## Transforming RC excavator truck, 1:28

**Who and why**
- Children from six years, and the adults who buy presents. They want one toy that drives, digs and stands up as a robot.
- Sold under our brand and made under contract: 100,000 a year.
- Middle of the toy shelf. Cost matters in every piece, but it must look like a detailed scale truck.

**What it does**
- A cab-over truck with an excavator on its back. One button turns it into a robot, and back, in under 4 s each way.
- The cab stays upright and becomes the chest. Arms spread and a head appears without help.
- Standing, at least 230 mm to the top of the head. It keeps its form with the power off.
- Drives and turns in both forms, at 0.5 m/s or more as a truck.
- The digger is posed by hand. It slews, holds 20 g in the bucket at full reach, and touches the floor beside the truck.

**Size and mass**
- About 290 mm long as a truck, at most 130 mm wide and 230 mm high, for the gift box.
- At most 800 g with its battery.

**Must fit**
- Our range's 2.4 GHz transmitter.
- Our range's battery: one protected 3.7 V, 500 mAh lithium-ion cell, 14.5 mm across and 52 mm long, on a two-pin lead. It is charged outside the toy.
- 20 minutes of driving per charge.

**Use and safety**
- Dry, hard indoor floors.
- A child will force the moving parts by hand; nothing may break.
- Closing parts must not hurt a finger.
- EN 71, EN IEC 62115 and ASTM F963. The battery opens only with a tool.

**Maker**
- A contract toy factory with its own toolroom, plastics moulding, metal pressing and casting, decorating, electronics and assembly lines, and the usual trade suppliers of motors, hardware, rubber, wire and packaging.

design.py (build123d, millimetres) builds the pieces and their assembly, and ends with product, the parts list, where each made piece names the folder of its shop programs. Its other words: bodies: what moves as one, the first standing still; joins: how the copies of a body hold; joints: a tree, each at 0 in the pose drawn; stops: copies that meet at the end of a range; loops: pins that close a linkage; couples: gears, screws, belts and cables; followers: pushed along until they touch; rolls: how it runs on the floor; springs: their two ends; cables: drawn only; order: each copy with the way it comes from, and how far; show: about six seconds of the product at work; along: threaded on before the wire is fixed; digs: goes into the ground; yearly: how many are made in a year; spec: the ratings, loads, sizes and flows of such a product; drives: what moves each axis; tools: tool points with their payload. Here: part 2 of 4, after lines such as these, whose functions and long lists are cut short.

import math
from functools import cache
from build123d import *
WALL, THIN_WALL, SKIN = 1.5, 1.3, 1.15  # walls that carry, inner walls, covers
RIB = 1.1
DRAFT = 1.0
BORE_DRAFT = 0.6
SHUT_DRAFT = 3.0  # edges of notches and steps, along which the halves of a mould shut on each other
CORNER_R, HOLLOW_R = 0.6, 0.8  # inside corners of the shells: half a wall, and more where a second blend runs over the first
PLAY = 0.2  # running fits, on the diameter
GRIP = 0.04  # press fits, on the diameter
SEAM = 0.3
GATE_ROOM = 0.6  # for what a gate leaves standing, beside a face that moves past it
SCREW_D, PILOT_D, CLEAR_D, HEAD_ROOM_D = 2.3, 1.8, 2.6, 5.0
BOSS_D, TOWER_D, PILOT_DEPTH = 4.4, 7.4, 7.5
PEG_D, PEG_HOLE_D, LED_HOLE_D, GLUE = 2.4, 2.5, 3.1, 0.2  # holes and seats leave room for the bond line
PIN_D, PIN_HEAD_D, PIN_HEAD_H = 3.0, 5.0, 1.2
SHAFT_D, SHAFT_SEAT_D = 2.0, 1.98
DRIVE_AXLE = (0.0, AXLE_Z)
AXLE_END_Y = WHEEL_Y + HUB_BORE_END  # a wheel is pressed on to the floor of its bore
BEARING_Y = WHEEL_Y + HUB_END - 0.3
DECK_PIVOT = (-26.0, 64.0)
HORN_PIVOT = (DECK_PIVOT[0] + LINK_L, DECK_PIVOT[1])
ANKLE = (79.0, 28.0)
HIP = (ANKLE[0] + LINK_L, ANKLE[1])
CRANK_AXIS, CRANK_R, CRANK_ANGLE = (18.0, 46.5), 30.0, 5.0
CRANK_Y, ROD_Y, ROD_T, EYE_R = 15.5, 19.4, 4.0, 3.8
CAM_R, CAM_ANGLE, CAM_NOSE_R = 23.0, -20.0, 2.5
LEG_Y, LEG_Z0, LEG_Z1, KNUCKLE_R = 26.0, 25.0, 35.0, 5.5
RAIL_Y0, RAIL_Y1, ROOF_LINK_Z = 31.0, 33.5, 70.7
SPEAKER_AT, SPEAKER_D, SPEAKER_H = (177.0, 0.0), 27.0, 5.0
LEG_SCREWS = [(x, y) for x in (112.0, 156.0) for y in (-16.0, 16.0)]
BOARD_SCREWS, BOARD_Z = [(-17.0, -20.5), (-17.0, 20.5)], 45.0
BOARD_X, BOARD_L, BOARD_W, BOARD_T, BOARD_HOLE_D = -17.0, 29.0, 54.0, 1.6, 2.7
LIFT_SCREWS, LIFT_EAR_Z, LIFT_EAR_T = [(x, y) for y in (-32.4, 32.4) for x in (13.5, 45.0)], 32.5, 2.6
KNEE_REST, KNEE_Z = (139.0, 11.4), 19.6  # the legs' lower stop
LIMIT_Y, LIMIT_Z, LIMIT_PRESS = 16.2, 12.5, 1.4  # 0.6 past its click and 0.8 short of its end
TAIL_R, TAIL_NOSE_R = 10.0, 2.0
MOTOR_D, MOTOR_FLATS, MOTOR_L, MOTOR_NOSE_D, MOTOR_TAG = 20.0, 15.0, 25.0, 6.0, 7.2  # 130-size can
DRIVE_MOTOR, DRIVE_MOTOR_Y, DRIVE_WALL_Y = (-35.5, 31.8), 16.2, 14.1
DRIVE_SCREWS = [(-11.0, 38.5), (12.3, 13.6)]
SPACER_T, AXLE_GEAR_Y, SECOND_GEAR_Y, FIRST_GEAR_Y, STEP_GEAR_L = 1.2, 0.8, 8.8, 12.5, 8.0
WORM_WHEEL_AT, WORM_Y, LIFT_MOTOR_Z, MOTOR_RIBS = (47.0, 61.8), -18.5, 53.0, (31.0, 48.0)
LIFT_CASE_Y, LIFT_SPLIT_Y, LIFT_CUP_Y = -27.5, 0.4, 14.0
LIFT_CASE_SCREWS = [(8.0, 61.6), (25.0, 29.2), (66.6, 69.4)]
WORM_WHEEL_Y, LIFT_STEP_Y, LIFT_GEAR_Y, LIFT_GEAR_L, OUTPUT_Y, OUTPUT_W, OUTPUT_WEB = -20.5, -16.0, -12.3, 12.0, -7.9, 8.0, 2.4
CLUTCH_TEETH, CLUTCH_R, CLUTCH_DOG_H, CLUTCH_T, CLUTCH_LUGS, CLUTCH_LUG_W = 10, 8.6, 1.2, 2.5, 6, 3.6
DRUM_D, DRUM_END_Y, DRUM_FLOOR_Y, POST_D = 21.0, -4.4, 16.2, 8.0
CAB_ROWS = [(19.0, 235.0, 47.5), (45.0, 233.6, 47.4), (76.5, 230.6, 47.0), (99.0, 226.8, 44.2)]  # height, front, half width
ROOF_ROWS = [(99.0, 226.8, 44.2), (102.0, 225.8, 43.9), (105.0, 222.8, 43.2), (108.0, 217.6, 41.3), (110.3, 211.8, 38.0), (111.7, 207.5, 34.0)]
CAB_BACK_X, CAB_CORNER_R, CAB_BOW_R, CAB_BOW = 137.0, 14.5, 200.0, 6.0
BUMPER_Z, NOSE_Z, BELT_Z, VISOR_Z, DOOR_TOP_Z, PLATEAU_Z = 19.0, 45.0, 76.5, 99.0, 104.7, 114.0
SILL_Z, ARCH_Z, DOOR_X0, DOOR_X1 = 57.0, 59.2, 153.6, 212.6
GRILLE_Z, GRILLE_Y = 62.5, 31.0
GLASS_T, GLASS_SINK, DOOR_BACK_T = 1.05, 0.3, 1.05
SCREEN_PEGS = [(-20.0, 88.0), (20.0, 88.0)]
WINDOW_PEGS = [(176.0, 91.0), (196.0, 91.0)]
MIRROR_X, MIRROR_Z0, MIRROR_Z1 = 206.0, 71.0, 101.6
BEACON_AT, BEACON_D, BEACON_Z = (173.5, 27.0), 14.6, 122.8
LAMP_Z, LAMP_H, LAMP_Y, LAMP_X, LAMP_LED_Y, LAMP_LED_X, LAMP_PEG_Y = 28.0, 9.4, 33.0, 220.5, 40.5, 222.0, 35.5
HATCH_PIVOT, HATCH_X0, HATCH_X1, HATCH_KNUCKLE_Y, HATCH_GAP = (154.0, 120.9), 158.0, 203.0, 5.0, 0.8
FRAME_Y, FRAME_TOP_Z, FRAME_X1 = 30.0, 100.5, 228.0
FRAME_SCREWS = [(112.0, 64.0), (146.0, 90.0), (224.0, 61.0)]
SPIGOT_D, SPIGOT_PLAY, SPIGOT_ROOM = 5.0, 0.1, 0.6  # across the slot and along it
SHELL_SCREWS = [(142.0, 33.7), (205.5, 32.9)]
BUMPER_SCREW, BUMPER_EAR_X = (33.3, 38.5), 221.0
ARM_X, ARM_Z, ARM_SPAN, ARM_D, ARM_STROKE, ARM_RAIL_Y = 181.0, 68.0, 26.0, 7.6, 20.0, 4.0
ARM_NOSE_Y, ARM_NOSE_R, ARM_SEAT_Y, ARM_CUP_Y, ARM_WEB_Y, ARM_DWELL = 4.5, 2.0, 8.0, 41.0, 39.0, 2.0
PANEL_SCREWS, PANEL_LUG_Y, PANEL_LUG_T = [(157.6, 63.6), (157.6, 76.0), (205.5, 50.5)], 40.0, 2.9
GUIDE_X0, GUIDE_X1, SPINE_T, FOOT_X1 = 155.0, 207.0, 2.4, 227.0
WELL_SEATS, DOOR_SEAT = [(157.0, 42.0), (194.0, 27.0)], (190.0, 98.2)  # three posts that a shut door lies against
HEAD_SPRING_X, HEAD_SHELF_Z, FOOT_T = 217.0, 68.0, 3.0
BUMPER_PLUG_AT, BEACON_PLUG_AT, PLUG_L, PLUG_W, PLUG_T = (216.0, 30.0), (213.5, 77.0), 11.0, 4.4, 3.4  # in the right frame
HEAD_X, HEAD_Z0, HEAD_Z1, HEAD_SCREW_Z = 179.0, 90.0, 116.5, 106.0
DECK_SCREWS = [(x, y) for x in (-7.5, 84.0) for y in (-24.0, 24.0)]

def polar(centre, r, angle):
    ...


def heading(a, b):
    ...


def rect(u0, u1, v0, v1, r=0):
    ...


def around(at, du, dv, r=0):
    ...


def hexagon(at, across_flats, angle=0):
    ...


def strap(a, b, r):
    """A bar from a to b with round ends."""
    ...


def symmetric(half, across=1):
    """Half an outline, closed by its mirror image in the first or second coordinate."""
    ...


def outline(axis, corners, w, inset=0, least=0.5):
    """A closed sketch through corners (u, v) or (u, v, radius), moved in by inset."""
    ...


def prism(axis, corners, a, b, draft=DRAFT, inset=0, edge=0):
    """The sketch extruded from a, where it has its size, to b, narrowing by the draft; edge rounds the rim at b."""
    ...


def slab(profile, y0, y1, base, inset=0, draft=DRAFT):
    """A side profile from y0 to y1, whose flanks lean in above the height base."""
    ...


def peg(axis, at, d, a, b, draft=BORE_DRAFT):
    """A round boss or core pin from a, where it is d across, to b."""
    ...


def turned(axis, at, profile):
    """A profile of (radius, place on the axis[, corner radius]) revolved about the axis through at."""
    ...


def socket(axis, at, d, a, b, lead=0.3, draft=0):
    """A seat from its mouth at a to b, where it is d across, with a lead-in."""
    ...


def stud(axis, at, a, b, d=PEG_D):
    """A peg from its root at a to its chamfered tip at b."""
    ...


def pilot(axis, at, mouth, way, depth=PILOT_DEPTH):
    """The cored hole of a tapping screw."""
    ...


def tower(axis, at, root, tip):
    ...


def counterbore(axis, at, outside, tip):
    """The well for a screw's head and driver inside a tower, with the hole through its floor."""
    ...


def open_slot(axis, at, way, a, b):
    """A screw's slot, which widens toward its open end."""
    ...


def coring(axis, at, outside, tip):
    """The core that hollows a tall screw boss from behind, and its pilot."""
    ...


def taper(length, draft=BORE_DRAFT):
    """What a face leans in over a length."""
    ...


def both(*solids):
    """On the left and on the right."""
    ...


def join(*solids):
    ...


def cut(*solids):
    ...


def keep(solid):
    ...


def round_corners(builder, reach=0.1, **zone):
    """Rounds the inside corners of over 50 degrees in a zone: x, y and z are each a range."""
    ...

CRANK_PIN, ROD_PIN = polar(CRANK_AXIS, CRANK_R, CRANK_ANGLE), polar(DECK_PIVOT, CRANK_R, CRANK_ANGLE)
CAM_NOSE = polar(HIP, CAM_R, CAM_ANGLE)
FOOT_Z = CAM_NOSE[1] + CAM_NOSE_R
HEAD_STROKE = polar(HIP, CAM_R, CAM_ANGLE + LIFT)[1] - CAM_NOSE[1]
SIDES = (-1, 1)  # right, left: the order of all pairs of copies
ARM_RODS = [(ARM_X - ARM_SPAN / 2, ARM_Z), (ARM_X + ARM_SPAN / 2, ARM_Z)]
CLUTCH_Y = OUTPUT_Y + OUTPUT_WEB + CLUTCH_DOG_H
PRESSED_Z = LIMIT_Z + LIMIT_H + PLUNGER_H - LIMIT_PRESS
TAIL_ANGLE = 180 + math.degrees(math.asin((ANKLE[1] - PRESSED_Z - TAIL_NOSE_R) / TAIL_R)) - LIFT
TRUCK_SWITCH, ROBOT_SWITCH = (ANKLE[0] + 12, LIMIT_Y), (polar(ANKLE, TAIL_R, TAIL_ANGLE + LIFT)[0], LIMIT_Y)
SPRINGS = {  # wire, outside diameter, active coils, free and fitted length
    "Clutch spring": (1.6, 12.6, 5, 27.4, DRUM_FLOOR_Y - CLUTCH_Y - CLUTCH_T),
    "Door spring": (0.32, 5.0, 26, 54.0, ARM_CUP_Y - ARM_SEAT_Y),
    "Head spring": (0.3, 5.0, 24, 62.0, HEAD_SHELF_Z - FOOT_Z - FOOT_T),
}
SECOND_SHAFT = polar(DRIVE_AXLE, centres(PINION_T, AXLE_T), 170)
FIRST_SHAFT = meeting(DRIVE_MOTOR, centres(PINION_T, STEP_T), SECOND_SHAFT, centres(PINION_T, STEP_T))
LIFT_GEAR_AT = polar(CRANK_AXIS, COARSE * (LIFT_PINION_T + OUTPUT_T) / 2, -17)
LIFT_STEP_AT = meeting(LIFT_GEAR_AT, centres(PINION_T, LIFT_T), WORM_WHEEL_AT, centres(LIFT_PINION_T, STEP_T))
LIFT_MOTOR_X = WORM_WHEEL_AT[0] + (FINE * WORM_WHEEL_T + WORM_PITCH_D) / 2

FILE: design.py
def make_crank():
    """The arm stands on a drum, which is its journal and holds the clutch."""
    top = ROD_Y - 0.4
    slot_top, slot_half = CLUTCH_Y + CLUTCH_T + CLUTCH_DOG_H + 0.8, CLUTCH_LUG_W / 2 + PLAY
    post_end = OUTPUT_Y + OUTPUT_WEB + 0.1
    with BuildPart() as crank:
        join(peg("z", (0, 0), DRUM_D + 2 * taper(top - DRUM_END_Y), top, DRUM_END_Y), prism("z", symmetric([(6, 6.4), (CRANK_R, EYE_R - 0.1)]), top, CRANK_Y),
             peg("z", (CRANK_R, 0), 2 * EYE_R, top, top - 5.5))
        cut(peg("z", (0, 0), 2 * CLUTCH_R + 0.6, DRUM_END_Y, DRUM_FLOOR_Y))
        round_corners(crank, z=DRUM_FLOOR_Y)
        with PolarLocations(0, CLUTCH_LUGS):
            cut(prism("z", rect(CLUTCH_R - 1, DRUM_D, -slot_half, slot_half), DRUM_END_Y, slot_top, BORE_DRAFT))
        add(peg("z", (0, 0), POST_D + 2 * taper(DRUM_FLOOR_Y - post_end), DRUM_FLOOR_Y, post_end))
        cut(socket("z", (0, 0), PIN_D + 0.15, post_end, 2, draft=BORE_DRAFT), peg("z", (0, 0), PIN_D - GRIP, 2, 16.6, 0), peg("z", (0, 0), PIN_D + 0.4, top, 16.6),
            socket("z", (CRANK_R, 0), PIN_D - GRIP, top, top - 6), prism("z", strap((13.5, 0), (CRANK_R - 7, 0), 2), top, top - 1.4, 5))
    return crank.part


def make_lift_rod():
    ends = (0, 0), (math.dist(CRANK_AXIS, DECK_PIVOT), 0)
    with BuildPart() as rod:
        add(prism("z", strap(*ends, EYE_R), 0, ROD_T))
        cut(prism("z", strap((7, 0), (ends[1][0] - 7, 0), 1.9), ROD_T, 1.9, 5), *[socket("z", at, PIN_D + PLAY, ROD_T, 0) for at in ends])
    return rod.part


def can(axis, at, a, b, grow=0, draft=0):
    """The section of a 130 motor: round, with two flats."""
    return peg(axis, at, MOTOR_D + 2 * grow, a, b, draft) & prism(axis, around(at, 30, MOTOR_FLATS + 2 * grow), a, b, draft)


@cache
def drive_case_half():
    wall, y = 1.2, DRIVE_WALL_Y
    edge = [(12.4, 9.6, 12.3), (12.4, 30.4, 12.2), (-9, 42.4, 3), (-12.6, BOARD_Z), (-21.4, BOARD_Z), (-24, 42), (-33, 41.9, 4), (-36, 36), (-34, 22.6), (-9, 9.6, 10)]
    pocket_end = DRIVE_MOTOR_Y + 17
    seats = [(FIRST_SHAFT, FIRST_GEAR_Y + PLAY), (SECOND_SHAFT, SECOND_GEAR_Y + PLAY)]
    with BuildPart() as case:
        join(prism("y", edge, 0, y, BORE_DRAFT), can("y", DRIVE_MOTOR, 0, pocket_end, 1.5, BORE_DRAFT), peg("y", DRIVE_AXLE, 8.9, y - 1, BEARING_Y), *[peg("y", at, TOWER_D, 0, y) for at in DRIVE_SCREWS],
             *[peg("y", at, BOSS_D, y - 1, y + 2.2) for at in (FIRST_SHAFT, SECOND_SHAFT)], prism("y", rect(BOARD_X - 4, BOARD_X + 4, BOARD_Z - 2, BOARD_Z - 0.15), y - 1, 24, BORE_DRAFT))
        cut(prism("y", edge, 0, y - wall, BORE_DRAFT, wall) - [peg("y", at, TOWER_D + 0.2, y, -0.1) for at in DRIVE_SCREWS], can("y", DRIVE_MOTOR, 0, y - wall, 0.3, BORE_DRAFT))
        join(peg("y", DRIVE_AXLE, 8.6, y - 1, 9.4), *[peg("y", at, BOSS_D, y - 1, face) for at, face in seats])
        cut(can("y", DRIVE_MOTOR, pocket_end, DRIVE_MOTOR_Y, 0.22, BORE_DRAFT), peg("y", DRIVE_MOTOR, 7.8, DRIVE_MOTOR_Y, y - 2),
            turned("y", DRIVE_AXLE, [(0, 9.4), (3.4, 9.4), (3.11, 9.7), (3.07, 13.5), (2.6, 13.5), (2.4, 32), (1.6, 33), (1.55, 38), (0, 38)]),
            *[socket("y", at, SHAFT_D + 0.05, face, 15.2) for at, face in seats], open_slot("z", BOARD_SCREWS[1], (0, 1), BOARD_Z - 3, BOARD_Z + 1))
    return case.part


def make_left_drive_case():
    with BuildPart() as case:
        add(drive_case_half())
        cut(*[counterbore("y", at, DRIVE_WALL_Y, 0) for at in DRIVE_SCREWS])
    return case.part


def make_right_drive_case():
    with BuildPart() as case:
        add(drive_case_half().mirror(Plane.XZ))
        cut(*[hole for at in DRIVE_SCREWS for hole in coring("y", at, -DRIVE_WALL_Y, 0)])
    return case.part


def lift_case_outline():
    return [(1, 29.5, 16.9), (29, 29.5), (31, 26.4), (69.2, 26.4, 1.5), (69.2, 72.2, 3), (35, 72.2, 6), (26, 63.6), (1, 63.6, 16.9)]


def screw_ear(at, y0, way):
    """A level ear on a gearbox wall, with a rib on its outer side and a slot that opens along the pull."""
    x, out = at[0], math.copysign(1, at[0] - CRANK_AXIS[0])
    low, high = LIFT_EAR_Z, LIFT_EAR_Z + LIFT_EAR_T
    section = [(x - out * 3.4, low), (x + out * 4.3, low), (x + out * 4.3, high + 3), (x + out * 3.1, high + 3), (x + out * 3.1, high), (x - out * 3.4, high)]
    return prism("y", section, y0, at[1] + way * 3, BORE_DRAFT, 0.02 - taper(at[1] - y0)) - open_slot("z", at, (0, way), low - 1, high + 1)


def make_lift_case():
    wall, rim, floor = 1.3, LIFT_SPLIT_Y, LIFT_CASE_Y + 1.3
    x, z0 = LIFT_MOTOR_X, LIFT_MOTOR_Z - MOTOR_L
    lean, r = taper(WORM_Y - floor) - 0.02, MOTOR_NOSE_D / 2 + 0.02
    # The motor's nose lies in a fork, which sets the worm's distance from its wheel.
    nose_seat = prism("z", [(x + u, WORM_Y + v, c) for u, v, c in symmetric([(r - 0.03, -r, r - 0.08), (r + 0.04, 3.4, 0), (r + 0.5, 4.1, 0)], 0)], LIFT_MOTOR_Z - 1, LIFT_MOTOR_Z + 2, 0)
    seats = [(WORM_WHEEL_AT, WORM_WHEEL_Y, -25.2), (LIFT_STEP_AT, LIFT_STEP_Y, -20.2), (LIFT_GEAR_AT, LIFT_GEAR_Y, -17.2)]
    with BuildPart() as case:
        join(prism("y", lift_case_outline(), rim, LIFT_CASE_Y, BORE_DRAFT), *[peg("y", at, BOSS_D, rim, LIFT_CASE_Y) for at in LIFT_CASE_SCREWS])
        cut(prism("y", lift_case_outline(), rim, floor, BORE_DRAFT, wall) - [peg("y", at, BOSS_D + 0.3, floor - 0.1, rim + 0.1) for at in LIFT_CASE_SCREWS])
        # shaft bosses, the output's bearing, the ears and the motor's cradle
        join(*[peg("y", at, BOSS_D, floor - 0.5, y - 0.2) for at, y, _ in seats], peg("y", CRANK_AXIS, 12, floor - 0.5, OUTPUT_Y - 0.15),
             *[screw_ear(at, floor - 0.5, -1) for at in LIFT_SCREWS[:2]],
             prism("y", rect(x - MOTOR_D / 2 - 1.4, x - MOTOR_D / 2, z0 - 0.5, 45), floor - 0.5, WORM_Y + 1.8, BORE_DRAFT, -lean),
             *[prism("y", rect(x + MOTOR_D / 2, 68.4, z - 0.6, z + 0.6), floor - 0.5, WORM_Y + 1.8, BORE_DRAFT, -lean) for z in MOTOR_RIBS],
             *[prism("y", around((x, z), 11, RIB), floor - 0.5, WORM_Y - MOTOR_FLATS / 2, BORE_DRAFT) for z in MOTOR_RIBS],
             prism("y", rect(x - 5.2, 68.2, LIFT_MOTOR_Z, LIFT_MOTOR_Z + 1.6), floor - 0.5, WORM_Y + 4, BORE_DRAFT) - nose_seat)
        cut(*[socket("y", at, SHAFT_D + 0.05, y - 0.2, end) for at, y, end in seats], *[pilot("y", at, rim, -1) for at in LIFT_CASE_SCREWS],
            socket("y", CRANK_AXIS, 9 + 0.15, OUTPUT_Y - 0.15, OUTPUT_Y - 3.8 - GATE_ROOM), peg("y", CRANK_AXIS, 9.2, LIFT_CASE_Y, OUTPUT_Y - 5.8), peg("y", CRANK_AXIS, 5.6, OUTPUT_Y - 3, OUTPUT_Y - 6, 0),
            prism("y", rect(x - 9.5, x + 9.5, 20, z0 + 2), rim + 1, WORM_Y - 5.3, SHUT_DRAFT))
    return case.part


def make_lift_cover():
    rim, face = LIFT_SPLIT_Y, LIFT_SPLIT_Y + THIN_WALL
    seats = [(WORM_WHEEL_AT, WORM_WHEEL_Y + 8.2, -4.8), (LIFT_STEP_AT, LIFT_STEP_Y + STEP_GEAR_L + PLAY, 0.2), (LIFT_GEAR_AT, LIFT_GEAR_Y + LIFT_GEAR_L + PLAY, 3.2)]
    (x0, y), (x1, _) = LIFT_SCREWS[2:]
    top = LIFT_EAR_Z + LIFT_EAR_T
    with BuildPart() as cover:
        join(prism("y", lift_case_outline(), rim, face), *[peg("y", at, 5.6, rim, face) for at in LIFT_CASE_SCREWS], peg("y", CRANK_AXIS, DRUM_D + 4, rim, LIFT_CUP_Y),
             *[peg("y", at, BOSS_D, rim + 0.2, start) for at, start, _ in seats], peg("y", LIFT_GEAR_AT, BOSS_D + 0.8, rim + 0.2, seats[2][2] + 1.2),
             *[prism("y", around((LIFT_MOTOR_X, z), 11, RIB + 0.2), rim + 0.5, WORM_Y + MOTOR_FLATS / 2, BORE_DRAFT) for z in MOTOR_RIBS])
        # A shelf reaches under the crank to the left wall, so that the rod pushes between the four screws. It also roofs the leads.
        join(*[screw_ear(at, rim + 0.5, 1) for at in LIFT_SCREWS[2:]], prism("y", rect(x0 + 3, x1 - 3, top - RIB, top), rim + 0.5, y, BORE_DRAFT, -taper(y - rim - 0.5)))
        cut(socket("y", CRANK_AXIS, DRUM_D + 2 * taper(rim - DRUM_END_Y) + PLAY, LIFT_CUP_Y, rim - 0.5, draft=BORE_DRAFT),
            *[socket("y", at, SHAFT_D + 0.02, start, end, draft=BORE_DRAFT) for at, start, end in seats], *[peg("y", at, CLEAR_D, rim, face, 0) for at in LIFT_CASE_SCREWS])
    return cover.part


# ================================================================ pins, axles and springs
def headed_pin(length):
    """The face under the head is at Z = 0, and the shank points down."""
    r = PIN_D / 2
    with BuildPart() as pin:
        add(turned("z", (0, 0), [(0, PIN_HEAD_H), (PIN_HEAD_D / 2, PIN_HEAD_H, 0.5), (PIN_HEAD_D / 2, 0), (r, 0), (r, 0.3 - length), (r - 0.3, -length), (0, -length)]))
    return pin.part


def axle(length):
    r = PIN_D / 2
    with BuildPart() as bar:
        Cylinder(r, length, align=(Align.CENTER, Align.CENTER, Align.MIN))
        chamfer(bar.edges().filter_by(GeomType.CIRCLE), 0.3)
    return bar.part


def coil(name):
    """The room that the spring takes as fitted"""
    wire, outer, _, _, fitted = SPRINGS[name]
    with BuildPart() as spring:
        with BuildSketch():
            Circle(outer / 2)
            Circle(outer / 2 - wire, mode=Mode.SUBTRACT)
        extrude(amount=fitted)
    return spring.part


def make_short_pin():
    return headed_pin(10)


def make_wheel_pin():
    return headed_pin(16)


def make_clutch_pin():
    return headed_pin(28)


def make_boom_pin():
    return headed_pin(40)


def make_hip_pin():
    return headed_pin(2 * FRAME_Y)


def make_roof_pin():
    return headed_pin(2 * RAIL_Y1)


def make_drive_axle():
    return axle(AXLE_END_Y - 1)


def make_idle_axle():
    return axle(2 * AXLE_END_Y)


def make_clutch_spring():
    return coil("Clutch spring")


def make_door_spring():
    return coil("Door spring")


def make_head_spring():
    return coil("Head spring")


def make_receiver_board():
    with BuildPart() as board:
        with BuildSketch():
            Rectangle(BOARD_L, BOARD_W)
            with Locations(*[(x - BOARD_X, y) for x, y in BOARD_SCREWS]):
                Circle(BOARD_HOLE_D / 2, mode=Mode.SUBTRACT)
        extrude(amount=BOARD_T)
    return board.part


# ================================================================ links
def roof_rail():
    (x0, z), x1, top = DECK_PIVOT, HORN_PIVOT[0], ROOF_LINK_Z
    return [(x0 - 6, z - 6, 5.5), (x0 - 6, top, 6), (x1 + 5.5, top, 5.5), (x1 + 5.5, z - 5.5, 5), (x1 - 12, z - 5.5), (x1 - 20, z - 3), (20, z - 3), (12, z - 6)]


def make_roof_link():
    top, under = ROOF_LINK_Z, ROOF_LINK_Z - WALL
    (x0, z), x1 = DECK_PIVOT, HORN_PIVOT[0]
    lug = [(-11, under + 0.5), (ROD_PIN[0] - 2, ROD_PIN[1] - EYE_R - 0.3, 3), (ROD_PIN[0] + EYE_R, ROD_PIN[1] - EYE_R - 0.3, 3), (ROD_PIN[0] + EYE_R + 0.2, under + 0.5)]
    flared = lambda x: symmetric([(x - 0.9, RAIL_Y0 - 3), (x - 2.8, RAIL_Y0 + 0.5), (x + 2.8, RAIL_Y0 + 0.5), (x + 0.9, RAIL_Y0 - 3)])  # a cross rib, which widens into the rails
    with BuildPart() as link:
        join(prism("z", rect(x0 + 11, x1 - 7, -RAIL_Y0 - 1, RAIL_Y0 + 1), top, under), prism("z", rect(-3, 10, 12, ROD_Y - 0.4), top, under),
             *both(slab(roof_rail(), RAIL_Y0, RAIL_Y1, top, draft=-BORE_DRAFT)))
        cut(prism("z", [(-0.6, -28, 3), (72, -28, 3), (72, 28, 3), (-0.6, 28), (-0.6, ROD_Y - 0.4), (10, ROD_Y - 0.4), (10, 10), (-0.6, 4)], top + 1, under - 1, 0))
        join(*[prism("z", flared(x), under + 0.5, z - 2.5, BORE_DRAFT) for x in (-12, -1.8, 77)],
             slab(lug, ROD_Y - 5.9, ROD_Y - 0.4, under, draft=-BORE_DRAFT), *[peg("z", at, BOSS_D + 0.2, under + 0.5, top - 8.5) for at in DECK_SCREWS])
        for ribs in ((x0, -2), (74, x1)):
            round_corners(link, x=ribs, z=under)
        cut(*[pilot("z", at, top, -1, 9) for at in DECK_SCREWS], peg("y", ROD_PIN, PIN_D - GRIP, ROD_Y - 7, ROD_Y, 0), peg("y", ROD_PIN, PIN_HEAD_D + 0.5, 29, 35, 0),
            *[hole for at in (DECK_PIVOT, HORN_PIVOT) for hole in (peg("y", at, PIN_D - GRIP, 29, 35, 0), peg("y", at, PIN_D + 0.1, -35, -29, 0))])
    return link.part


def leg_plan():
    return symmetric([(ANKLE[0] + 6, LEG_Y), (126, LEG_Y, 8), (134, 22.5, 8), (146, 22.5, 8), (154, LEG_Y, 8), (HIP[0] - 5.5, LEG_Y)]), rect(104, 160, -6, 6, 5)


def make_leg_link():
    plan, gap = leg_plan()
    tail = polar(ANKLE, TAIL_R, TAIL_ANGLE)
    cheek = [(HIP[0] - 7, 32.6), (HIP[0] + 2, 32.6, 4), (CAM_NOSE[0] + 3.4, CAM_NOSE[1] + 1.9, 2.6), (CAM_NOSE[0] + 1.8, CAM_NOSE[1] - 3.4, 2.6), (HIP[0], 23.2, 6), (HIP[0] - 7, LEG_Z0)]
    with BuildPart() as link:
        add(prism("z", plan, LEG_Z0, LEG_Z1, edge=1))
        cut(prism("z", gap, LEG_Z1, LEG_Z0), prism("z", plan, LEG_Z0, LEG_Z1 - WALL, inset=WALL) - prism("z", gap, LEG_Z1, LEG_Z0 - 1, inset=-SKIN))
        round_corners(link, z=(LEG_Z0 - 1, LEG_Z1))
        # knuckles of ankle and hip, the cam that lifts the head, and what presses the two limit switches
        knuckles = [[(at[0] - way * KNUCKLE_R, at[1] - KNUCKLE_R, 5.4), (at[0] - way * KNUCKLE_R, at[1] + KNUCKLE_R, 5.4), (at[0] + way * 7.3, at[1] + KNUCKLE_R + 0.3), (at[0] + way * 7.3, LEG_Z0), (at[0] + way * 3, at[1] - KNUCKLE_R, 5)]
                    for at, way in ((ANKLE, 1), (HIP, -1))]
        join(*both(*[slab(knuckle, LEG_Y - 3, LEG_Y - 0.1, LEG_Z0) for knuckle in knuckles], slab(cheek, 3.6, 6.4, CAM_NOSE[1])), peg("y", CAM_NOSE, 2 * CAM_NOSE_R, -4, 4, 0),
             slab(strap((ANKLE[0] + 5.3, 32.4), tail, TAIL_NOSE_R), LIMIT_Y - 1.5, LIMIT_Y + 1.5, 31), peg("z", TRUCK_SWITCH, 3.6, LEG_Z1 - 1, PRESSED_Z),
             *[prism("z", around(SPEAKER_AT, *size), LEG_Z1 - 1, LEG_Z0 + SPEAKER_H, BORE_DRAFT) for size in ((12, RIB), (RIB, 12))])
        cut(*[peg("y", at, PIN_D + PLAY, -30, 30, 0) for at in (ANKLE, HIP)], *[peg("z", at, CLEAR_D, LEG_Z1, LEG_Z1 - 2, 0) for at in LEG_SCREWS],
            *[prism("z", around((x, -15), 5, 10), LEG_Z0, LEG_Z0 + 6.5) for x in (ANKLE[0] + 6.5, HIP[0] - 6)])
    return link.part


def make_leg_cover():
    plan, gap = leg_plan()
    face = LEG_Z0 - 1.3
    shin = [(99, 9), (99, 23.5), (122, 24, 2), (130, 15.5), (122, 8, 2)]
    knee = [(131.5, 14.5), (138, 21.3), (146, 19), (146, 10), (138, 7.6)]
    thigh = [(148, 8, 1), (148, 20.5, 1), (155, 24.4, 3), (168, 24.4), (160.5, 13), (160.5, 8, 1)]
    armour = [(shin, 20.2), (knee, KNEE_Z), (thigh, 20.6)]
    with BuildPart() as cover:
        add(prism("z", plan, LEG_Z0, face) & prism("z", rect(97.5, HIP[0] - 7.5, -30, 30), 20, 30, 0))
        join(*both(*[prism("z", plate, face + 0.2, z, 28) for plate, z in armour]), prism("z", hexagon(SPEAKER_AT, 26.5), face + 0.2, 21.4, 30),
             turned("z", SPEAKER_AT, [(SPEAKER_D / 2 + 0.1, LEG_Z0 - 0.2), (SPEAKER_D / 2 + 1.3, LEG_Z0 - 0.2), (SPEAKER_D / 2 + 1.2, LEG_Z0 + 2), (SPEAKER_D / 2 + 0.2, LEG_Z0 + 2)]))
        cut(prism("z", gap, LEG_Z0 + 1, 18, 0), *both(*[prism("z", plate, LEG_Z0, z + 1.3, 28, 0.8) for plate, z in armour]), prism("z", hexagon(SPEAKER_AT, 22.5), LEG_Z0, 22.6, 20),
            *[prism("z", around((SPEAKER_AT[0] + u, 0), 1.4, 15 - abs(u), 0.6), 21, 23, 0) for u in (-6, -3, 0, 3, 6)])
        round_corners(cover, z=face)
        for side in ((-LEG_Y, 0), (0, LEG_Y)):
            round_corners(cover, x=(0, 164), y=side, z=(KNEE_Z, face - 1.5))
        round_corners(cover, z=22.6)
        join(*[peg("z", at, BOSS_D + 0.2, 21, LEG_Z1 - WALL) for at in LEG_SCREWS])
        cut(*[pilot("z", at, LEG_Z1 - WALL, -1, 11) for at in LEG_SCREWS])
    return cover.part


# ================================================================ inside the cab
@cache
def frame_half():
    y, top = FRAME_Y, FRAME_TOP_Z
    (hx, hz), horn = HORN_PIVOT, 4.8
    edge = [(hx - horn, hz - horn, 4.7), (hx - horn, hz + horn, 4.7), (138.6, hz + horn), (138.8, top, 1), (211, top), (221, 84, 8), (FRAME_X1, 66, 4), (FRAME_X1, 21.5, 2),
            (192, 21.5, 6), (152, 39, 8), (139, hz - horn, 6)]
    gap = SPINE_T / 2 + PLAY
    with BuildPart() as frame:
        add(prism("y", edge, y - 4, y))
        cut(prism("y", edge, y - 4, y - THIN_WALL, inset=WALL), prism("y", rect(GUIDE_X0 - 1.5, 230, 15, 41), y - 5, y - THIN_WALL, 0))
        # guide walls of the slider, pivots, and the bushes, rails and spring cup of the arm carrier
        join(prism("y", rect(GUIDE_X0 - 1.65, GUIDE_X0 + 0.25, 38.8, top - 0.2), y - 1, gap, BORE_DRAFT), prism("y", rect(GUIDE_X1 - 0.25, GUIDE_X1 + 1.65, 64, top - 0.2), y - 1, gap, BORE_DRAFT))
        round_corners(frame, y=y - THIN_WALL)
        join(peg("y", HIP, 7, y - 1, LEG_Y + 0.1), peg("y", HORN_PIVOT, 7.6, y - 1, y - 4), peg("y", HORN_PIVOT, 6.4, y - 1, RAIL_Y0 - 0.3),
             *[peg("y", at, ARM_D + 3.2, y - 1, 43) for at in ARM_RODS], *[prism("y", around((x, z + 6.1), 2.3, 4), y - 1, ARM_RAIL_Y, BORE_DRAFT) for x, z in ARM_RODS],
             peg("y", (ARM_X, ARM_Z), 8.4, y - 1, ARM_CUP_Y + 1.4))
        # the door's seats, and ears for the cab shell and the bumper
        join(*[peg("y", at, 3.2, y - 1, BEARING_Y - WALL) for at in WELL_SEATS], peg("y", DOOR_SEAT, 3.2, y - 1, cab_row(DOOR_SEAT[1] + 1.5)[2] - GLASS_T - GLASS_SINK - DOOR_BACK_T))
        join(*[prism("y", rect(at[0] - 3, at[0] + 3.4, top - WALL, top - 0.02), y - 1, at[1] + 3, BORE_DRAFT) for at in SHELL_SCREWS],
             prism("y", rect(BUMPER_EAR_X - WALL, BUMPER_EAR_X, BUMPER_SCREW[1] - 3.4, BUMPER_SCREW[1] + 3.4), y - 1, BUMPER_SCREW[0] + 3, BORE_DRAFT),
             *[prism("y", rect(BUMPER_EAR_X - 6, BUMPER_EAR_X, z - 0.8, z + 0.8), y - 1, BUMPER_SCREW[0] + 3, BORE_DRAFT) for z in (BUMPER_SCREW[1] - 3.6, BUMPER_SCREW[1] + 3.6)])
        cut(*[open_slot("z", at, (0, 1), top - 3, top + 1) for at in SHELL_SCREWS], open_slot("x", BUMPER_SCREW, (1, 0), 218, 223),
            *[peg("y", at, ARM_D + 1.05, ARM_RAIL_Y, 43) for at in ARM_RODS], peg("y", (ARM_X, ARM_Z), 5.8, y - WALL, ARM_CUP_Y), peg("y", HORN_PIVOT, PIN_D + PLAY + 0.1, y - 4, 35),
            *[prism("y", window, y + 1, y - 2, 0) for window in (rect(161, 203, 43, 59, 3), rect(159, 203, 77, 95, 3), rect(209, 222, 47, 55.5, 3), rect(142, 151, 73, 84, 3))])
    return frame.part


def frame_towers():
    """Where each screw tower ends: two meet in a spigot, and the third pair clamps the tongue of the spring seat."""
    return zip(FRAME_SCREWS, (0, 0, WALL / 2))


def make_left_cab_frame():
    """The hip pin sets the frames to each other. The rear spigot clocks them, in a slot that points at the pin, and the upper one has room all round."""
    rear, upper = FRAME_SCREWS[:2]
    slot = strap(*[polar(rear, s * SPIGOT_ROOM / 2, heading(rear, HIP)) for s in SIDES], (SPIGOT_D + SPIGOT_PLAY) / 2)
    with BuildPart() as frame:
        add(frame_half())
        join(*[tower("y", at, FRAME_Y - 1, tip or -1.2) for at, tip in frame_towers()])
        cut(*[counterbore("y", at, FRAME_Y, tip) for at, tip in frame_towers()], prism("y", slot, -1.3, 0, 0), prism("y", slot, -1.3, -1, 45, -0.3),
            socket("y", upper, SPIGOT_D + SPIGOT_ROOM, -1.3, 0, 0.2), socket("y", HIP, PIN_D - GRIP, LEG_Y + 0.1, 31))
    return frame.part


def make_right_cab_frame():
    inner = THIN_WALL - FRAME_Y
    (x0, z0), (x1, z1), reach = BUMPER_PLUG_AT, BEACON_PLUG_AT, (PLUG_W + GLUE + WALL) / 2
    with BuildPart() as frame:
        add(frame_half().mirror(Plane.XZ))
        join(*[tower("y", at, 1 - FRAME_Y, -(tip or 1.4)) for at, tip in frame_towers()], *[stud("y", at, -2, 0, SPIGOT_D) for at in FRAME_SCREWS[:2]])
        # cradles of the two lamp plugs
        join(*[prism("y", rib, inner - 0.5, inner + 3, BORE_DRAFT) for s in SIDES for rib in (around((x0, z0 + s * reach), 7, WALL), around((x1 + s * reach, z1), WALL, 7))])
        cut(*[hole for at, tip in frame_towers() for hole in coring("y", at, -FRAME_Y, -tip)], socket("y", HIP, PIN_D + 0.1, -FRAME_Y, -20))
    return frame.part


def make_spring_seat():
    """It is pushed down over the slider's stud once the frames are closed, and their front screw holds it."""
    at, (x, z) = (HEAD_SPRING_X, 0), FRAME_SCREWS[2]
    top = HEAD_SHELF_Z + WALL
    with BuildPart() as seat:
        join(peg("z", at, 8, top, HEAD_SHELF_Z - 4), prism("y", [(HEAD_SPRING_X + 3, top), (x, top, 2), (x + 3.2, z + 3, 2), (x + 3, z - 3.2, 2), (x - 3, z - 3.2, 2), (HEAD_SPRING_X + 3, z + 3)], -WALL / 2, WALL / 2, 0))
        cut(socket("z", at, SPRINGS["Head spring"][1] + 0.4, HEAD_SHELF_Z - 4, HEAD_SHELF_Z, draft=2), peg("z", at, 4.2, top, HEAD_SHELF_Z - 1), peg("y", (x, z), CLEAR_D, -2, 2, 0))
    return seat.part

def make_head_slider():
    """It is greased. The cam tips it back, against the top of the rear guide wall and, with its toe, a rib in the bumper: these lie 50 mm apart or more."""
    t, top, horn, seat = SPINE_T / 2, 80.0, 87.0, FOOT_Z + FOOT_T
    spine = [(GUIDE_X0 - 3, 39), (GUIDE_X0 - 3, horn), (GUIDE_X0 + 2.2, horn), (GUIDE_X0 + 8, top), (HEAD_X - 3.9, top),
             (HEAD_X - 3.9, HEAD_Z0 + 2.2), (HEAD_X - 6, HEAD_Z0 + 2.2), (HEAD_X - 6, 99), (HEAD_X + 6, 99), (HEAD_X + 6, HEAD_Z0 + 2.2),
             (HEAD_X + 3.9, HEAD_Z0 + 2.2), (HEAD_X + 3.9, top), (210.5, top), (210.5, 60), (213, 36), (213, FOOT_Z + 1), (209, FOOT_Z + 1), (204, 37.4, 3), (170, 37.4), (168, 39)]
    # the wedge: a short dwell, which lets the door down on its seats, then a flank that the nose of the carrier rides out on
    slope = math.atan2(ARM_STROKE, HEAD_STROKE - ARM_DWELL)
    flat = ARM_NOSE_Y - ARM_NOSE_R
    knee = ARM_Z - ARM_DWELL - ARM_NOSE_R * math.tan(slope / 2)
    wedge = [(0, ARM_Z + 4), (flat - PLAY, ARM_Z + 3), (flat - PLAY, knee + PLAY / math.tan(slope)), (flat + (knee - 38.4) * math.tan(slope), 38.4), (flat + (knee - 38.4) * math.tan(slope), 37.8), (0, 37.5)]
    with BuildPart() as slider:
        add(prism("y", spine, -t, t, 0))
        cut(*[prism("y", rect(a, a + 18, 42.5, 76, 3), -2, 2, 0) for a in (159, 185)])
        join(*both(prism("x", wedge, ARM_X - 2, ARM_X + 2, 0) & prism("y", around((ARM_X, 55), 3, 50), 0, 27, BORE_DRAFT),
                   prism("y", rect(GUIDE_X0 + PLAY, GUIDE_X0 + 2, 39.2, horn - 0.2), 0, 3.3, BORE_DRAFT), prism("y", rect(GUIDE_X1 - 2, GUIDE_X1 - PLAY - 0.1, 68, top - 0.2), 0, 3.3, BORE_DRAFT),
                   prism("y", rect(209.5, FOOT_X1, FOOT_Z, seat, 0.6), 0, 3, 0), prism("y", rect(HEAD_X - 1.3, HEAD_X + 1.3, ARM_Z + 5, HEAD_Z0 - 1), 0, 4.5, BORE_DRAFT)),
             stud("z", (HEAD_SPRING_X, 0), seat - 1, HEAD_SHELF_Z + 9, 3.7), *[peg("z", (HEAD_X, 0), 10, z - 1.3, z, 0) for z in (HEAD_Z0, HEAD_Z0 - 3, HEAD_Z0 - 6)])
    return slider.part


def make_arm_carrier():
    back = ARM_SEAT_Y - 2.2
    rods = [(x - ARM_X, 0) for x, _ in ARM_RODS]
    with BuildPart() as carrier:
        join(*[prism("z", rect(-ARM_SPAN / 2, ARM_SPAN / 2, back, ARM_SEAT_Y), 0, way * 3.4) for way in (1, -1)], *[stud("y", at, back, 44.4, ARM_D) for at in rods],
             prism("x", strap((ARM_NOSE_Y, 0), (ARM_NOSE_Y + 1, 0), ARM_NOSE_R), -2.5, 2.5, 0), stud("y", (0, 0), ARM_SEAT_Y - 1, ARM_SEAT_Y + 11, 3.6))
        cut(*[counterbore("y", at, back, ARM_WEB_Y) for at in rods], *[peg("y", at, BOSS_D + 0.5, 44.4, ARM_WEB_Y) for at in rods])
    return carrier.part


def helmet(way):
    """One half of the head, from the parting toward the face (1) or the back (-1)."""
    edge = symmetric([(5.5, HEAD_Z0), (10.5, 96, 5), (11, 110, 6), (5, 115, 6)], 0)
    x = lambda depth: HEAD_X + way * depth
    crest = [(x(0), 112), (x(0), HEAD_Z1), (x(10), HEAD_Z1 - 0.6, 3), (x(13), 110), (x(9), 110)]
    with BuildPart() as half:
        join(prism("x", edge, x(0), x(12), 6), prism("y", crest, -2, 2, 0) & prism("x", around((0, 112), 3, 20), x(0), x(14), 2),
             *both(peg("y", (HEAD_X, 103), 9, 9.5, 12.5, 15) & prism("z", rect(*sorted((x(0), x(9))), 0, 20), 90, 120, 0)))
        cut(prism("x", edge, x(0), x(12 - WALL), 6, WALL, CORNER_R))
        add(prism("x", around((0, 97.6), 19, 1.5), x(11), x(0), BORE_DRAFT) & prism("x", edge, x(0), x(12), 6, 0.3))
        cut(prism("x", rect(-SPINE_T / 2 - 0.05, SPINE_T / 2 + 0.05, 85, 92.8), x(0), x(4), 0), prism("x", rect(-SPINE_T / 2 - 0.05, SPINE_T / 2 + 0.05, 96, 100), x(0), x(6.1), 0))
    return half.part


def make_head_face():
    x = HEAD_X + 12
    with BuildPart() as face:
        add(helmet(1))
        join(prism("x", symmetric([(2.5, 92.2), (6.5, 99.5), (0, 102)], 0), x - 0.5, x + 1.6, 25), *both(prism("x", [(1.4, 107), (8.6, 109.4), (8.6, 110.8), (1.4, 109.4)], x - 0.5, x + 1, 8)),
             peg("x", (0, HEAD_SCREW_Z), BOSS_D + 0.2, x - 1, HEAD_X))
        cut(*both(prism("x", [(1.6, 103.4), (7.2, 104), (8.2, 107.6), (1.6, 105.8)], x + 0.1, x - 0.55, 10)), pilot("x", (0, HEAD_SCREW_Z), HEAD_X, 1, 10))
    return face.part


def make_head_back():
    with BuildPart() as back:
        add(helmet(-1))
        add(tower("x", (0, HEAD_SCREW_Z), HEAD_X - 11, HEAD_X))
        round_corners(back, z=(98, 110), y=(-10, 10))
        cut(counterbore("x", (0, HEAD_SCREW_Z), HEAD_X - 12, HEAD_X))
    return back.part


# ================================================================ cab
def cab_row(z):
    """Front and half width of the cab at a height."""
    low, high = next(((a, b) for a, b in zip(CAB_ROWS, CAB_ROWS[1:]) if z <= b[0]), CAB_ROWS[-2:])
    return (z, *(p + (q - p) * (z - low[0]) / (high[0] - low[0]) for p, q in zip(low[1:], high[1:])))


def cab_section(row, inset=0, nose=None, back=CAB_BACK_X):
    """The cab's plan: flat sides, round corners and a bowed front. nose draws only the part ahead of the doors further in."""
    z, front, y = row
    n, r = nose or 0, CAB_CORNER_R * (y / 47) ** 1.5
    tip = front - n + CAB_BOW_R * (1 / math.cos(math.radians(CAB_BOW)) - 1)
    step = [] if nose is None else [(175, y), (190, y - n)]
    return outline("z", symmetric([(back - inset + 0.02 * (z - SILL_Z), y), *step, (tip - (y - n) * math.tan(math.radians(CAB_BOW)), y - n, r - n), (tip, 0, CAB_BOW_R)]), z, inset)


def cab_band(z0, z1, inset=0, nose=None, back=CAB_BACK_X):
    heights = [z0, *(row[0] for row in CAB_ROWS[1:-1] if z0 < row[0] < z1), z1]
    return Solid.make_loft([cab_section(cab_row(z), inset, nose, back) for z in heights], ruled=True)


def cab_room(wall, back=CAB_BACK_X - 5):
    """The room in the cab shell; it steps in behind the windscreen."""
    sink = GLASS_T + GLASS_SINK
    rows = [(cab_row(NOSE_Z - 5), 0.01), (cab_row(69), 0.01), (cab_row(BELT_Z - 1), sink), (cab_row(VISOR_Z + 0.7), sink)]
    rows += [((z - wall * drop, front, y), n) for (z, front, y), drop, n in zip(ROOF_ROWS[1:], (0, 0.3, 0.6, 0.85, 1), (1.2, 0.6, 0.01, 0.01, 0.01))]
    return Solid.make_loft([cab_section(row, wall, n, back) for row, n in rows], ruled=True)


def door_outline(gap=0):
    return [(DOOR_X0 + gap, ARCH_Z + gap / 2), (DOOR_X0 + 1.1 + gap, DOOR_TOP_Z - gap), (209.6 - gap, DOOR_TOP_Z - 0.8 - gap, 3), (DOOR_X1 - gap, BELT_Z), (DOOR_X1 + 0.3 - gap, NOSE_Z + gap / 2),
            (196.5, NOSE_Z + 1 + gap / 2, 3), (183, ARCH_Z + gap / 2, 24)]


def hatch_skin(x0, x1, inset=0):
    """The raised roof panel from x0 to x1: its fixed tail and the hatch."""
    top = [(142, 105), (146.5, 123.2, 1.5), (176, 122.9, 90), (HATCH_X1, 116.8, 1), (HATCH_X1 + 1.5, 105)]
    plan = symmetric([(135, 21.5), (175, 20), (210, 15)])
    return prism("y", top, -30, 30, 0, inset) & prism("z", plan, 108, 126, 12, inset) & prism("z", rect(x0 - 0.24, x1 + 0.24, -30, 30), 100, 130, BORE_DRAFT)


def make_cab_shell():
    sink = GLASS_T + GLASS_SINK
    plateau = symmetric([(141, 30, 6), (156, 30), (163, 37.5, 8), (208, 35.5, 9)])
    opening = [(DOOR_X0 - 0.3, 40), *door_outline()[1:4], (DOOR_X1 + 0.4, 40)]
    with BuildPart() as shell:
        join(cab_band(NOSE_Z, BELT_Z), cab_band(BELT_Z, VISOR_Z, nose=sink), Solid.make_loft([cab_section(row) for row in ROOF_ROWS]))
        # roof plateau, tail of the raised panel, marker lamps; belt rail and corner deflectors
        deflector = [(33.5, NOSE_Z + 3), (36.5, 66.5, 3), (52, 66.5), (52, NOSE_Z + 3)]
        join(prism("z", plateau, 109.5, PLATEAU_Z, 35), hatch_skin(135, HATCH_X0 - HATCH_GAP) & prism("z", rect(130, 170, -30, 30), 110.5, 130, 0),
             *both(prism("x", around((29.5, 103.2), 7.6, 2.4, 1), 216, 223.6, 2)), cab_band(72.3, BELT_Z - 0.6, -0.6, back=200), cab_band(NOSE_Z + 0.2, NOSE_Z + 2.6, -0.7, back=200),
             *both(cab_band(NOSE_Z + 1, 68, -0.55, back=200) & prism("x", deflector, 214.5, 240)))
        add(cab_band(VISOR_Z, VISOR_Z + 1.4, -0.5, back=200) & prism("x", rect(-34.2, 34.2, 90, 110), 240, 214, 1))  # the visor's lip
        cut(cab_room(THIN_WALL), prism("z", plateau, 109.5, PLATEAU_Z - THIN_WALL, 35, 2.2, CORNER_R), prism("z", plateau, 109.5, 106, -DRAFT, 2.2), hatch_skin(130, HATCH_X0 - HATCH_GAP - WALL, WALL))
        round_corners(shell, 0.3, x=HATCH_X0 - HATCH_GAP - WALL)
        cut(prism("y", opening, -60, 60, 0), *both(prism("y", opening, 42.7, 46, -22) & prism("z", rect(DOOR_X0 + 1.4, 206.4, 40, 50), 103, 107, 0)), prism("z", rect(120, 160, -60, 60), 30, SILL_Z, 0),
            prism("x", symmetric([(GRILLE_Y - 3, NOSE_Z - 1), (GRILLE_Y, GRILLE_Z)], 0), 220, 240, -DRAFT),
            (prism("x", symmetric([(GRILLE_Y, GRILLE_Z - 1), (GRILLE_Y + 2, 70.8)], 0), 240, 220) - cab_band(58, 74, 0.45)),
            prism("z", symmetric([(HATCH_X0 + 1.5, 14), (197, 12.9, 2)]), PLATEAU_Z + 1, 105))
        # seams of the roof: the drip rails, and the visor with its corner caps
        under_seams = Solid.make_loft([cab_section((z - 0.2, front, y), 0.3, back=130) for z, front, y in ROOF_ROWS])
        seams = [rect(136, 210.2, 41.3, 41.9), rect(210.2, 210.9, 0, 46), rect(210.9, 230, 34.4, 35.1)]
        cut(*both(*[prism("z", seam, 112, low, 0) - under_seams for seam, low in zip(seams, (106, 104, VISOR_Z + 0.5))]))
        # louvres and the locker on each rear pillar
        def flank(z):
            return cab_row(z)[2]
        louvres = [prism("x", [(flank(z) - 0.5, z - 2.3), (flank(z) + 1.5, z - 0.9, 1.6), (flank(z + 2.3) - 0.5, z + 2.3)], 138.6, 153.4, 0) for z in (83, 87.6, 92.2, 96.8)]
        join(*both(*louvres, prism("y", rect(141, 151.8, 61, 77, 1.2), 46.3, 47.6, 20), prism("x", [(47, 63), (48.5, 65, 1.5), (48.3, 69, 3), (47, 72.5)], 141.8, 151, 0),
                   prism("x", [(46.8, 62.6), (48, 65, 1.5), (47.8, 69, 3), (46.8, 72.9)], 138, 153.2, 0)))
        # hinge of the hatch, collars of the beacons, screw bosses
        x, z = HATCH_PIVOT
        notch = rect(x - 2.7, HATCH_X0 + 2, -HATCH_KNUCKLE_Y - PLAY, HATCH_KNUCKLE_Y + PLAY)
        join(*both(prism("z", rect(x - 2.8, HATCH_X0 - 1.5, HATCH_KNUCKLE_Y, HATCH_KNUCKLE_Y + 3), 122.4, z - 2.4)),
             *both(peg("z", BEACON_AT, BEACON_D - 2.4, PLATEAU_Z - 0.5, PLATEAU_Z + 1.8, 0),
                   peg("z", SHELL_SCREWS[0], BOSS_D + 0.2, 110.8, FRAME_TOP_Z + WALL), peg("z", SHELL_SCREWS[1], BOSS_D + 0.2, 110.3, FRAME_TOP_Z)))
        cut(prism("z", notch, 126, 108, BORE_DRAFT), peg("y", HATCH_PIVOT, SHAFT_SEAT_D, -9, 25, 0),
            *both(peg("z", BEACON_AT, BEACON_D - 5, 110, PLATEAU_Z + 0.4), peg("z", BEACON_AT, LED_HOLE_D, PLATEAU_Z, PLATEAU_Z + 2, 0),
                  pilot("z", SHELL_SCREWS[0], FRAME_TOP_Z + WALL, 1, 7), pilot("z", SHELL_SCREWS[1], FRAME_TOP_Z, 1)),
            *[peg("x", at, PEG_HOLE_D, 218, 232, 0) for at in SCREEN_PEGS])
    return shell.part


def make_hatch():
    x, z = HATCH_PIVOT
    with BuildPart() as hatch:
        add(hatch_skin(HATCH_X0, 210))
        # the lid's plate stands a step above its fairing, and has four ribs
        add(Pos(0, 0, 0.4) * hatch_skin(HATCH_X0 + 1, HATCH_X1 - 1.2) & prism("z", symmetric([(150, 16.7), (175, 15.8), (205, 12.6)]), 115, 126, 2))
        ribs = [(170.5, 122.7), (178, 121.9), (185.5, 120.6), (193, 119)]
        join(*[prism("z", rect(a - 4, a, -8, 8, 1), top - 0.9, top + 1.05, 30) for a, top in ribs])
        cut(hatch_skin(HATCH_X0 + WALL, 210, SKIN), prism("z", rect(150, 210, -30, 30), 99, PLATEAU_Z, 0))
        knuckle = [(x - 2.3, z - 2.2, 2.1), (HATCH_X0 + 1, z - 2.2), (HATCH_X0 + 1, z + 2.2), (x - 2.3, z + 2.2, 2.1)]
        add(slab(knuckle, -HATCH_KNUCKLE_Y, HATCH_KNUCKLE_Y, z - 2.2))
        cut(peg("y", HATCH_PIVOT, SHAFT_D + PLAY, -6, 6, 0))
    return hatch.part


def make_windscreen():
    with BuildPart() as screen:
        add(cab_band(BELT_Z + 0.1, VISOR_Z - 0.1, GLASS_SINK))
        cut(cab_band(BELT_Z, VISOR_Z, nose=GLASS_SINK + GLASS_T, back=130), prism("y", [(120, 70), (DOOR_X1 + 0.7, 70), (210, 101), (120, 101)], -60, 60, 0))
        join(*[stud("x", at, 226.9, 222.5) for at in SCREEN_PEGS])
    return screen.part


def lamp_zone(gap):
    return prism("x", rect(LAMP_Y - 0.1, 52, LAMP_Z - LAMP_H / 2, LAMP_Z + LAMP_H / 2, 1), 240, LAMP_X + gap, BORE_DRAFT, gap)


def bumper_skin(inset=0, flange=0):
    """The bumper's body: the cab's plan, drafted along X, with rounded upper and lower edges. flange moves these edges back out."""
    low, high, y = BUMPER_Z - flange, NOSE_Z + flange, CAB_ROWS[0][2]
    side = [(200, low - 0.3), (236.5, low + 0.3, 2.5), (235.5, 38, 14), (232.5 - flange / 2, high - 0.6, 1.5), (200, high + 0.1)]
    return (Solid.extrude(Face(cab_section(CAB_ROWS[0], inset, back=205).moved(Pos(0, 0, -5))), (0, 0, 40)) & prism("y", side, -60, 60, 0, inset)
            & prism("x", rect(0.02 - y, y - 0.02, 0, 60), DOOR_X1, 240, BORE_DRAFT, inset))


def make_bumper():
    face = CAB_ROWS[0][1]
    grille = symmetric([(GRILLE_Y - 3.9, 40.5, 2), (GRILLE_Y - 0.4, GRILLE_Z - SEAM)], 0)
    with BuildPart() as bumper:
        add(bumper_skin())
        cut(bumper_skin(2.7, 1.2), prism("z", rect(190, DOOR_X1 + 0.7, -60, 60), 0, 60, 0), prism("x", rect(-FRAME_Y - 0.8, FRAME_Y + 0.8, 0, 60), 200, 229, BORE_DRAFT))
        # grille with two meshed slots, a bar and the round boss of the badge
        add((cab_band(38, 66, -0.5) - cab_band(37, 67, 1.7)) & prism("x", grille, 224, 240, BORE_DRAFT))
        slots = [symmetric([(21, z, 1), (24, z + 4.6)], 0) for z in (45, 55.5)]
        mesh = both(*[prism("x", [(y, z), (y + 0.7, z), (y + 3.7, z + 6), (y + 3, z + 6)], 226, 240, 0) for z in (44.4, 54.9) for y in range(1, 22, 2)])
        cut(*[prism("x", slot, 240, 226, 3) - cab_band(40, 66, 0.25) for slot in slots], *[prism("x", slot, 240, 226, 3) - cab_band(40, 66, 0.65) - mesh for slot in slots],
            prism("x", symmetric([(26.5, 35.6, 1), (28, 40.2)], 0), 240, 226, 3) - bumper_skin(1.7),
            prism("x", symmetric([(20, 21.5, 1), (20, 28.5, 1), (11, 28.5), (10, 32, 1)], 0), 240, 226, 3) - bumper_skin(1.4),
            *both(*[peg("x", (28.6, z), 3, face + 1, face - 3.4) for z in (23.5, 32.5)]), *both(lamp_zone(0) - bumper_skin(GLASS_T + GLASS_SINK)))
        join(turned("x", (0, 54.5), [(0, 231.2), (7.2, 231.2), (6.9, 234.6), (5.6, 234.6), (5.3, 233.9), (0, 234.3)]),
             prism("x", around((0, 37.9), 34, 2.2, 1), 232.4, 234.4, 3), *both(prism("x", around((19.5, 37.9), 3, 3.6), 231.5, 233.9, 3)),
             prism("x", around((0, 26), 24, 1.5), 232.6, 234.9, 3), *both(prism("x", around((12, 24.2), 1.5, 5), 232.6, 234.7, 3)),
             *[prism("x", around((y, 29.8), 1.4, 3), 232.6, 234.7, 3) for y in (-6, -2, 2, 6)])
        # two towing eyes, and the guard under the bumper
        guard = symmetric([(0, 13), (36.5, 13, 2), (38.5, BUMPER_Z + 0.6), (32, BUMPER_Z + 0.6), (31, 15.8, 1), (0, 15.8)], 0)
        join(*both(prism("x", around((16.3, 26), 5, 5, 1), 232.4, 235.6, 6, edge=0.6)), prism("x", guard[1:5] + guard[6:10], 215.5, 218.5, 2, edge=0.8))
        cut(*both(peg("x", (16.3, 26), 2.2, 235.7, 233.4, 3)))
        # Two ribs butt on the frames and take a crash, and the toe of the head's slider runs on a third
        join(*[prism("x", rect(y - 0.8, y + 0.8, 23.5, top), 233, end, BORE_DRAFT) & (bumper_skin(1.8) + cab_band(40, 60, 1.2))
               for y, top, end in ((0.7 - FRAME_Y, 43.5, FRAME_X1), (FRAME_Y - 0.7, 43.5, FRAME_X1), (0, FOOT_Z + FOOT_T + HEAD_STROKE + 1, FOOT_X1 + PLAY))])
        # bosses for the screws and the lamps
        join(*both(peg("x", BUMPER_SCREW, BOSS_D + 0.2, 232, BUMPER_EAR_X) & bumper_skin(0.6), peg("x", (LAMP_LED_Y, LAMP_Z), 5.6, 231, LAMP_LED_X) & bumper_skin(1.6)))
        cut(*both(pilot("x", BUMPER_SCREW, BUMPER_EAR_X, 1), peg("x", (LAMP_LED_Y, LAMP_Z), LED_HOLE_D, LAMP_LED_X, 236, 0), peg("x", (LAMP_PEG_Y, LAMP_Z), PEG_HOLE_D, 226, 236, 0)))
    return bumper.part


def make_lamp_lens():
    with BuildPart() as lens:
        add(bumper_skin(0.1) & lamp_zone(0.1))
        cut(bumper_skin(GLASS_T + GLASS_SINK))
        add(stud("x", (LAMP_PEG_Y, LAMP_Z), 231.4, 227.5))
    return lens.part


def make_beacon():
    r, h = BEACON_D / 2, BEACON_Z - PLATEAU_Z
    with BuildPart() as beacon:
        add(turned("z", (0, 0), [(0, h), (r - 0.25, h, 1.3), (r, 0), (r - 1.15, 0), (r - 1.15, 1.9), (r - 1.5, h - 1.2, 0.6), (0, h - 1.2)]))
        with PolarLocations(r + 0.25, 24):
            cut(peg("z", (0, 0), 1.45, h + 0.5, 0.8))
    return beacon.part


def make_cab_back():
    rim = symmetric([(44.8, SILL_Z + 1, 3), (46, BELT_Z, 40), (42.3, 107.2, 7), (32, 110.8, 10)], 0)
    with BuildPart() as back:
        add(prism("x", rim, CAB_BACK_X + 2, 131.3, 3, edge=1.2))
        cut(prism("x", rim, CAB_BACK_X + 2, 131.3 + 1.2, 3, 1.2, CORNER_R), prism("y", [(CAB_BACK_X - 0.25, 50), (CAB_BACK_X + 1.15, 120), (150, 120), (150, 50)], -60, 60, 0),
            prism("x", rect(-FRAME_Y - 0.6, FRAME_Y + 0.6, 50, 70.5, 1.5), 140, 128, -DRAFT))
        # tabs under the cab shell's rear screws
        x, y = SHELL_SCREWS[0]
        join(*both(prism("x", rect(y - 3.6, y + 3.6, FRAME_TOP_Z, FRAME_TOP_Z + WALL), 132, x + 3, BORE_DRAFT, -0.1)))
        cut(*both(peg("z", (x, y), CLEAR_D, 99, 104, 0)))
    return back.part


def door_skin(outer, inner):
    """The layer of the cab's flank between two depths."""
    rows = [(y, z) for z, _, y in [cab_row(40), CAB_ROWS[2], *ROOF_ROWS[:3:2]]]
    return prism("x", [(y - outer, z) for y, z in rows] + [(y - inner, z) for y, z in rows[::-1]], 150, 216, 0)


def window_outline():
    return [(164.5, 82.8, 2.5), (164.5, VISOR_Z - 0.1, 2.2), (215, VISOR_Z - 0.1), (215, BELT_Z + 0.1), (202.5, BELT_Z + 0.1, 2), (200, 82, 3)]


def shut_line():
    return prism("y", [(171.3, 55), (172, 55), (172.9, 106), (172.2, 106)], 38, 50, 0)


def make_left_door():
    sink, skin = GLASS_T + GLASS_SINK, CAB_ROWS[2][2]
    with BuildPart() as door:
        join(door_skin(0, THIN_WALL), door_skin(1, sink + DOOR_BACK_T) & prism("y", window_outline(), 50, 38, 0, -1.4),
             prism("y", rect(157, 183, 60.5, 74, 2), skin - 1, skin - 2.2, 20), prism("x", [(skin, 45.5), (skin + 0.9, 46.5), (skin + 0.9, 48.5), (skin, 51)], 190, 216, 0),
             door_skin(-0.45, 0.5) & prism("y", rect(172.9, 203, 102.6, 106), 38, 50, 0), prism("y", rect(210.9, 216, 44, 50.5, 0.5), skin, skin + 1.3, 8))
        keep(prism("y", door_outline(SEAM), 38, 50, 0))
        # window recess with its bevel, shut line, scoop and handle
        cut(door_skin(-1, 0.25) & prism("y", window_outline(), 38, 50, 0, -0.9))
        cut(door_skin(-1, sink) & prism("y", window_outline(), 38, 50, 0), door_skin(-1, 0.4) & shut_line(),
            prism("y", rect(158.3, 170.3, 62, 72.5, 2.5), skin + 0.4, skin - 0.8, 45), prism("y", rect(173.3, 181.3, 62.3, 71.3, 2), skin + 0.4, skin - 0.9, 30))
        add(prism("y", rect(176, 178.4, 62.6, 71, 0.9), skin - 1.2, skin + 0.5, 8))
        # bosses for the arm carrier and the side panel, holes for the window's and the mirror's pegs
        join(*[peg("y", at, BOSS_D + 0.2, skin - 1, ARM_WEB_Y) for at in ARM_RODS], *[peg("y", at, BOSS_D + 0.2, skin - 1, PANEL_LUG_Y) for at in PANEL_SCREWS])
        cut(*[pilot("y", at, ARM_WEB_Y, 1, 6.1) for at in ARM_RODS], *[pilot("y", at, PANEL_LUG_Y, 1, 5.6) for at in PANEL_SCREWS],
            *[peg("y", at, PEG_HOLE_D, 38, 50, 0) for at in (*WINDOW_PEGS, (MIRROR_X, MIRROR_Z0), (MIRROR_X, MIRROR_Z1))])
    return door.part


def make_left_window():
    with BuildPart() as window:
        add(door_skin(GLASS_SINK, GLASS_SINK + GLASS_T) & prism("y", window_outline(), 38, 50, 0, 0.1))
        keep(prism("y", door_outline(SEAM), 38, 50, 0))
        cut(door_skin(0, GLASS_SINK + 0.15) & shut_line())
        join(*[stud("y", at, 44.4, 41.2) for at in WINDOW_PEGS])
    return window.part


def make_mirror():
    """Soft PVC: a knock bends the stalk aside."""
    feet = [(cab_row(MIRROR_Z0)[2], MIRROR_Z0), (44, MIRROR_Z1)]
    stalk_y = 52.3
    with BuildPart() as mirror_arm:
        with BuildLine(Plane.YZ) as path:
            FilletPolyline((feet[0][0] + 1, MIRROR_Z0), (stalk_y, MIRROR_Z0), (stalk_y, MIRROR_Z1), (feet[1][0] + 1, MIRROR_Z1), radius=3.6)
        with BuildSketch(path.line ^ 0):
            Circle(1.5)
        sweep()
        glasses = [rect(stalk_y - 3.6, stalk_y + 4.4, 84.5, 97, 2), rect(stalk_y - 3.2, stalk_y + 4, 75.6, 82.6, 2)]
        join(*[prism("x", glass, 0, way * 2.1, 5, edge=1) for glass in glasses for way in (1, -1)],
             *[turned("y", (0, z), [(0, y - 3), (PEG_D / 2 - 0.3, y - 3), (PEG_D / 2, y - 2.7), (PEG_D / 2, y + 0.1), (2.4, y + 0.1), (2.3, y + 2, 1), (0, y + 2)]) for y, z in feet])
    return mirror_arm.part
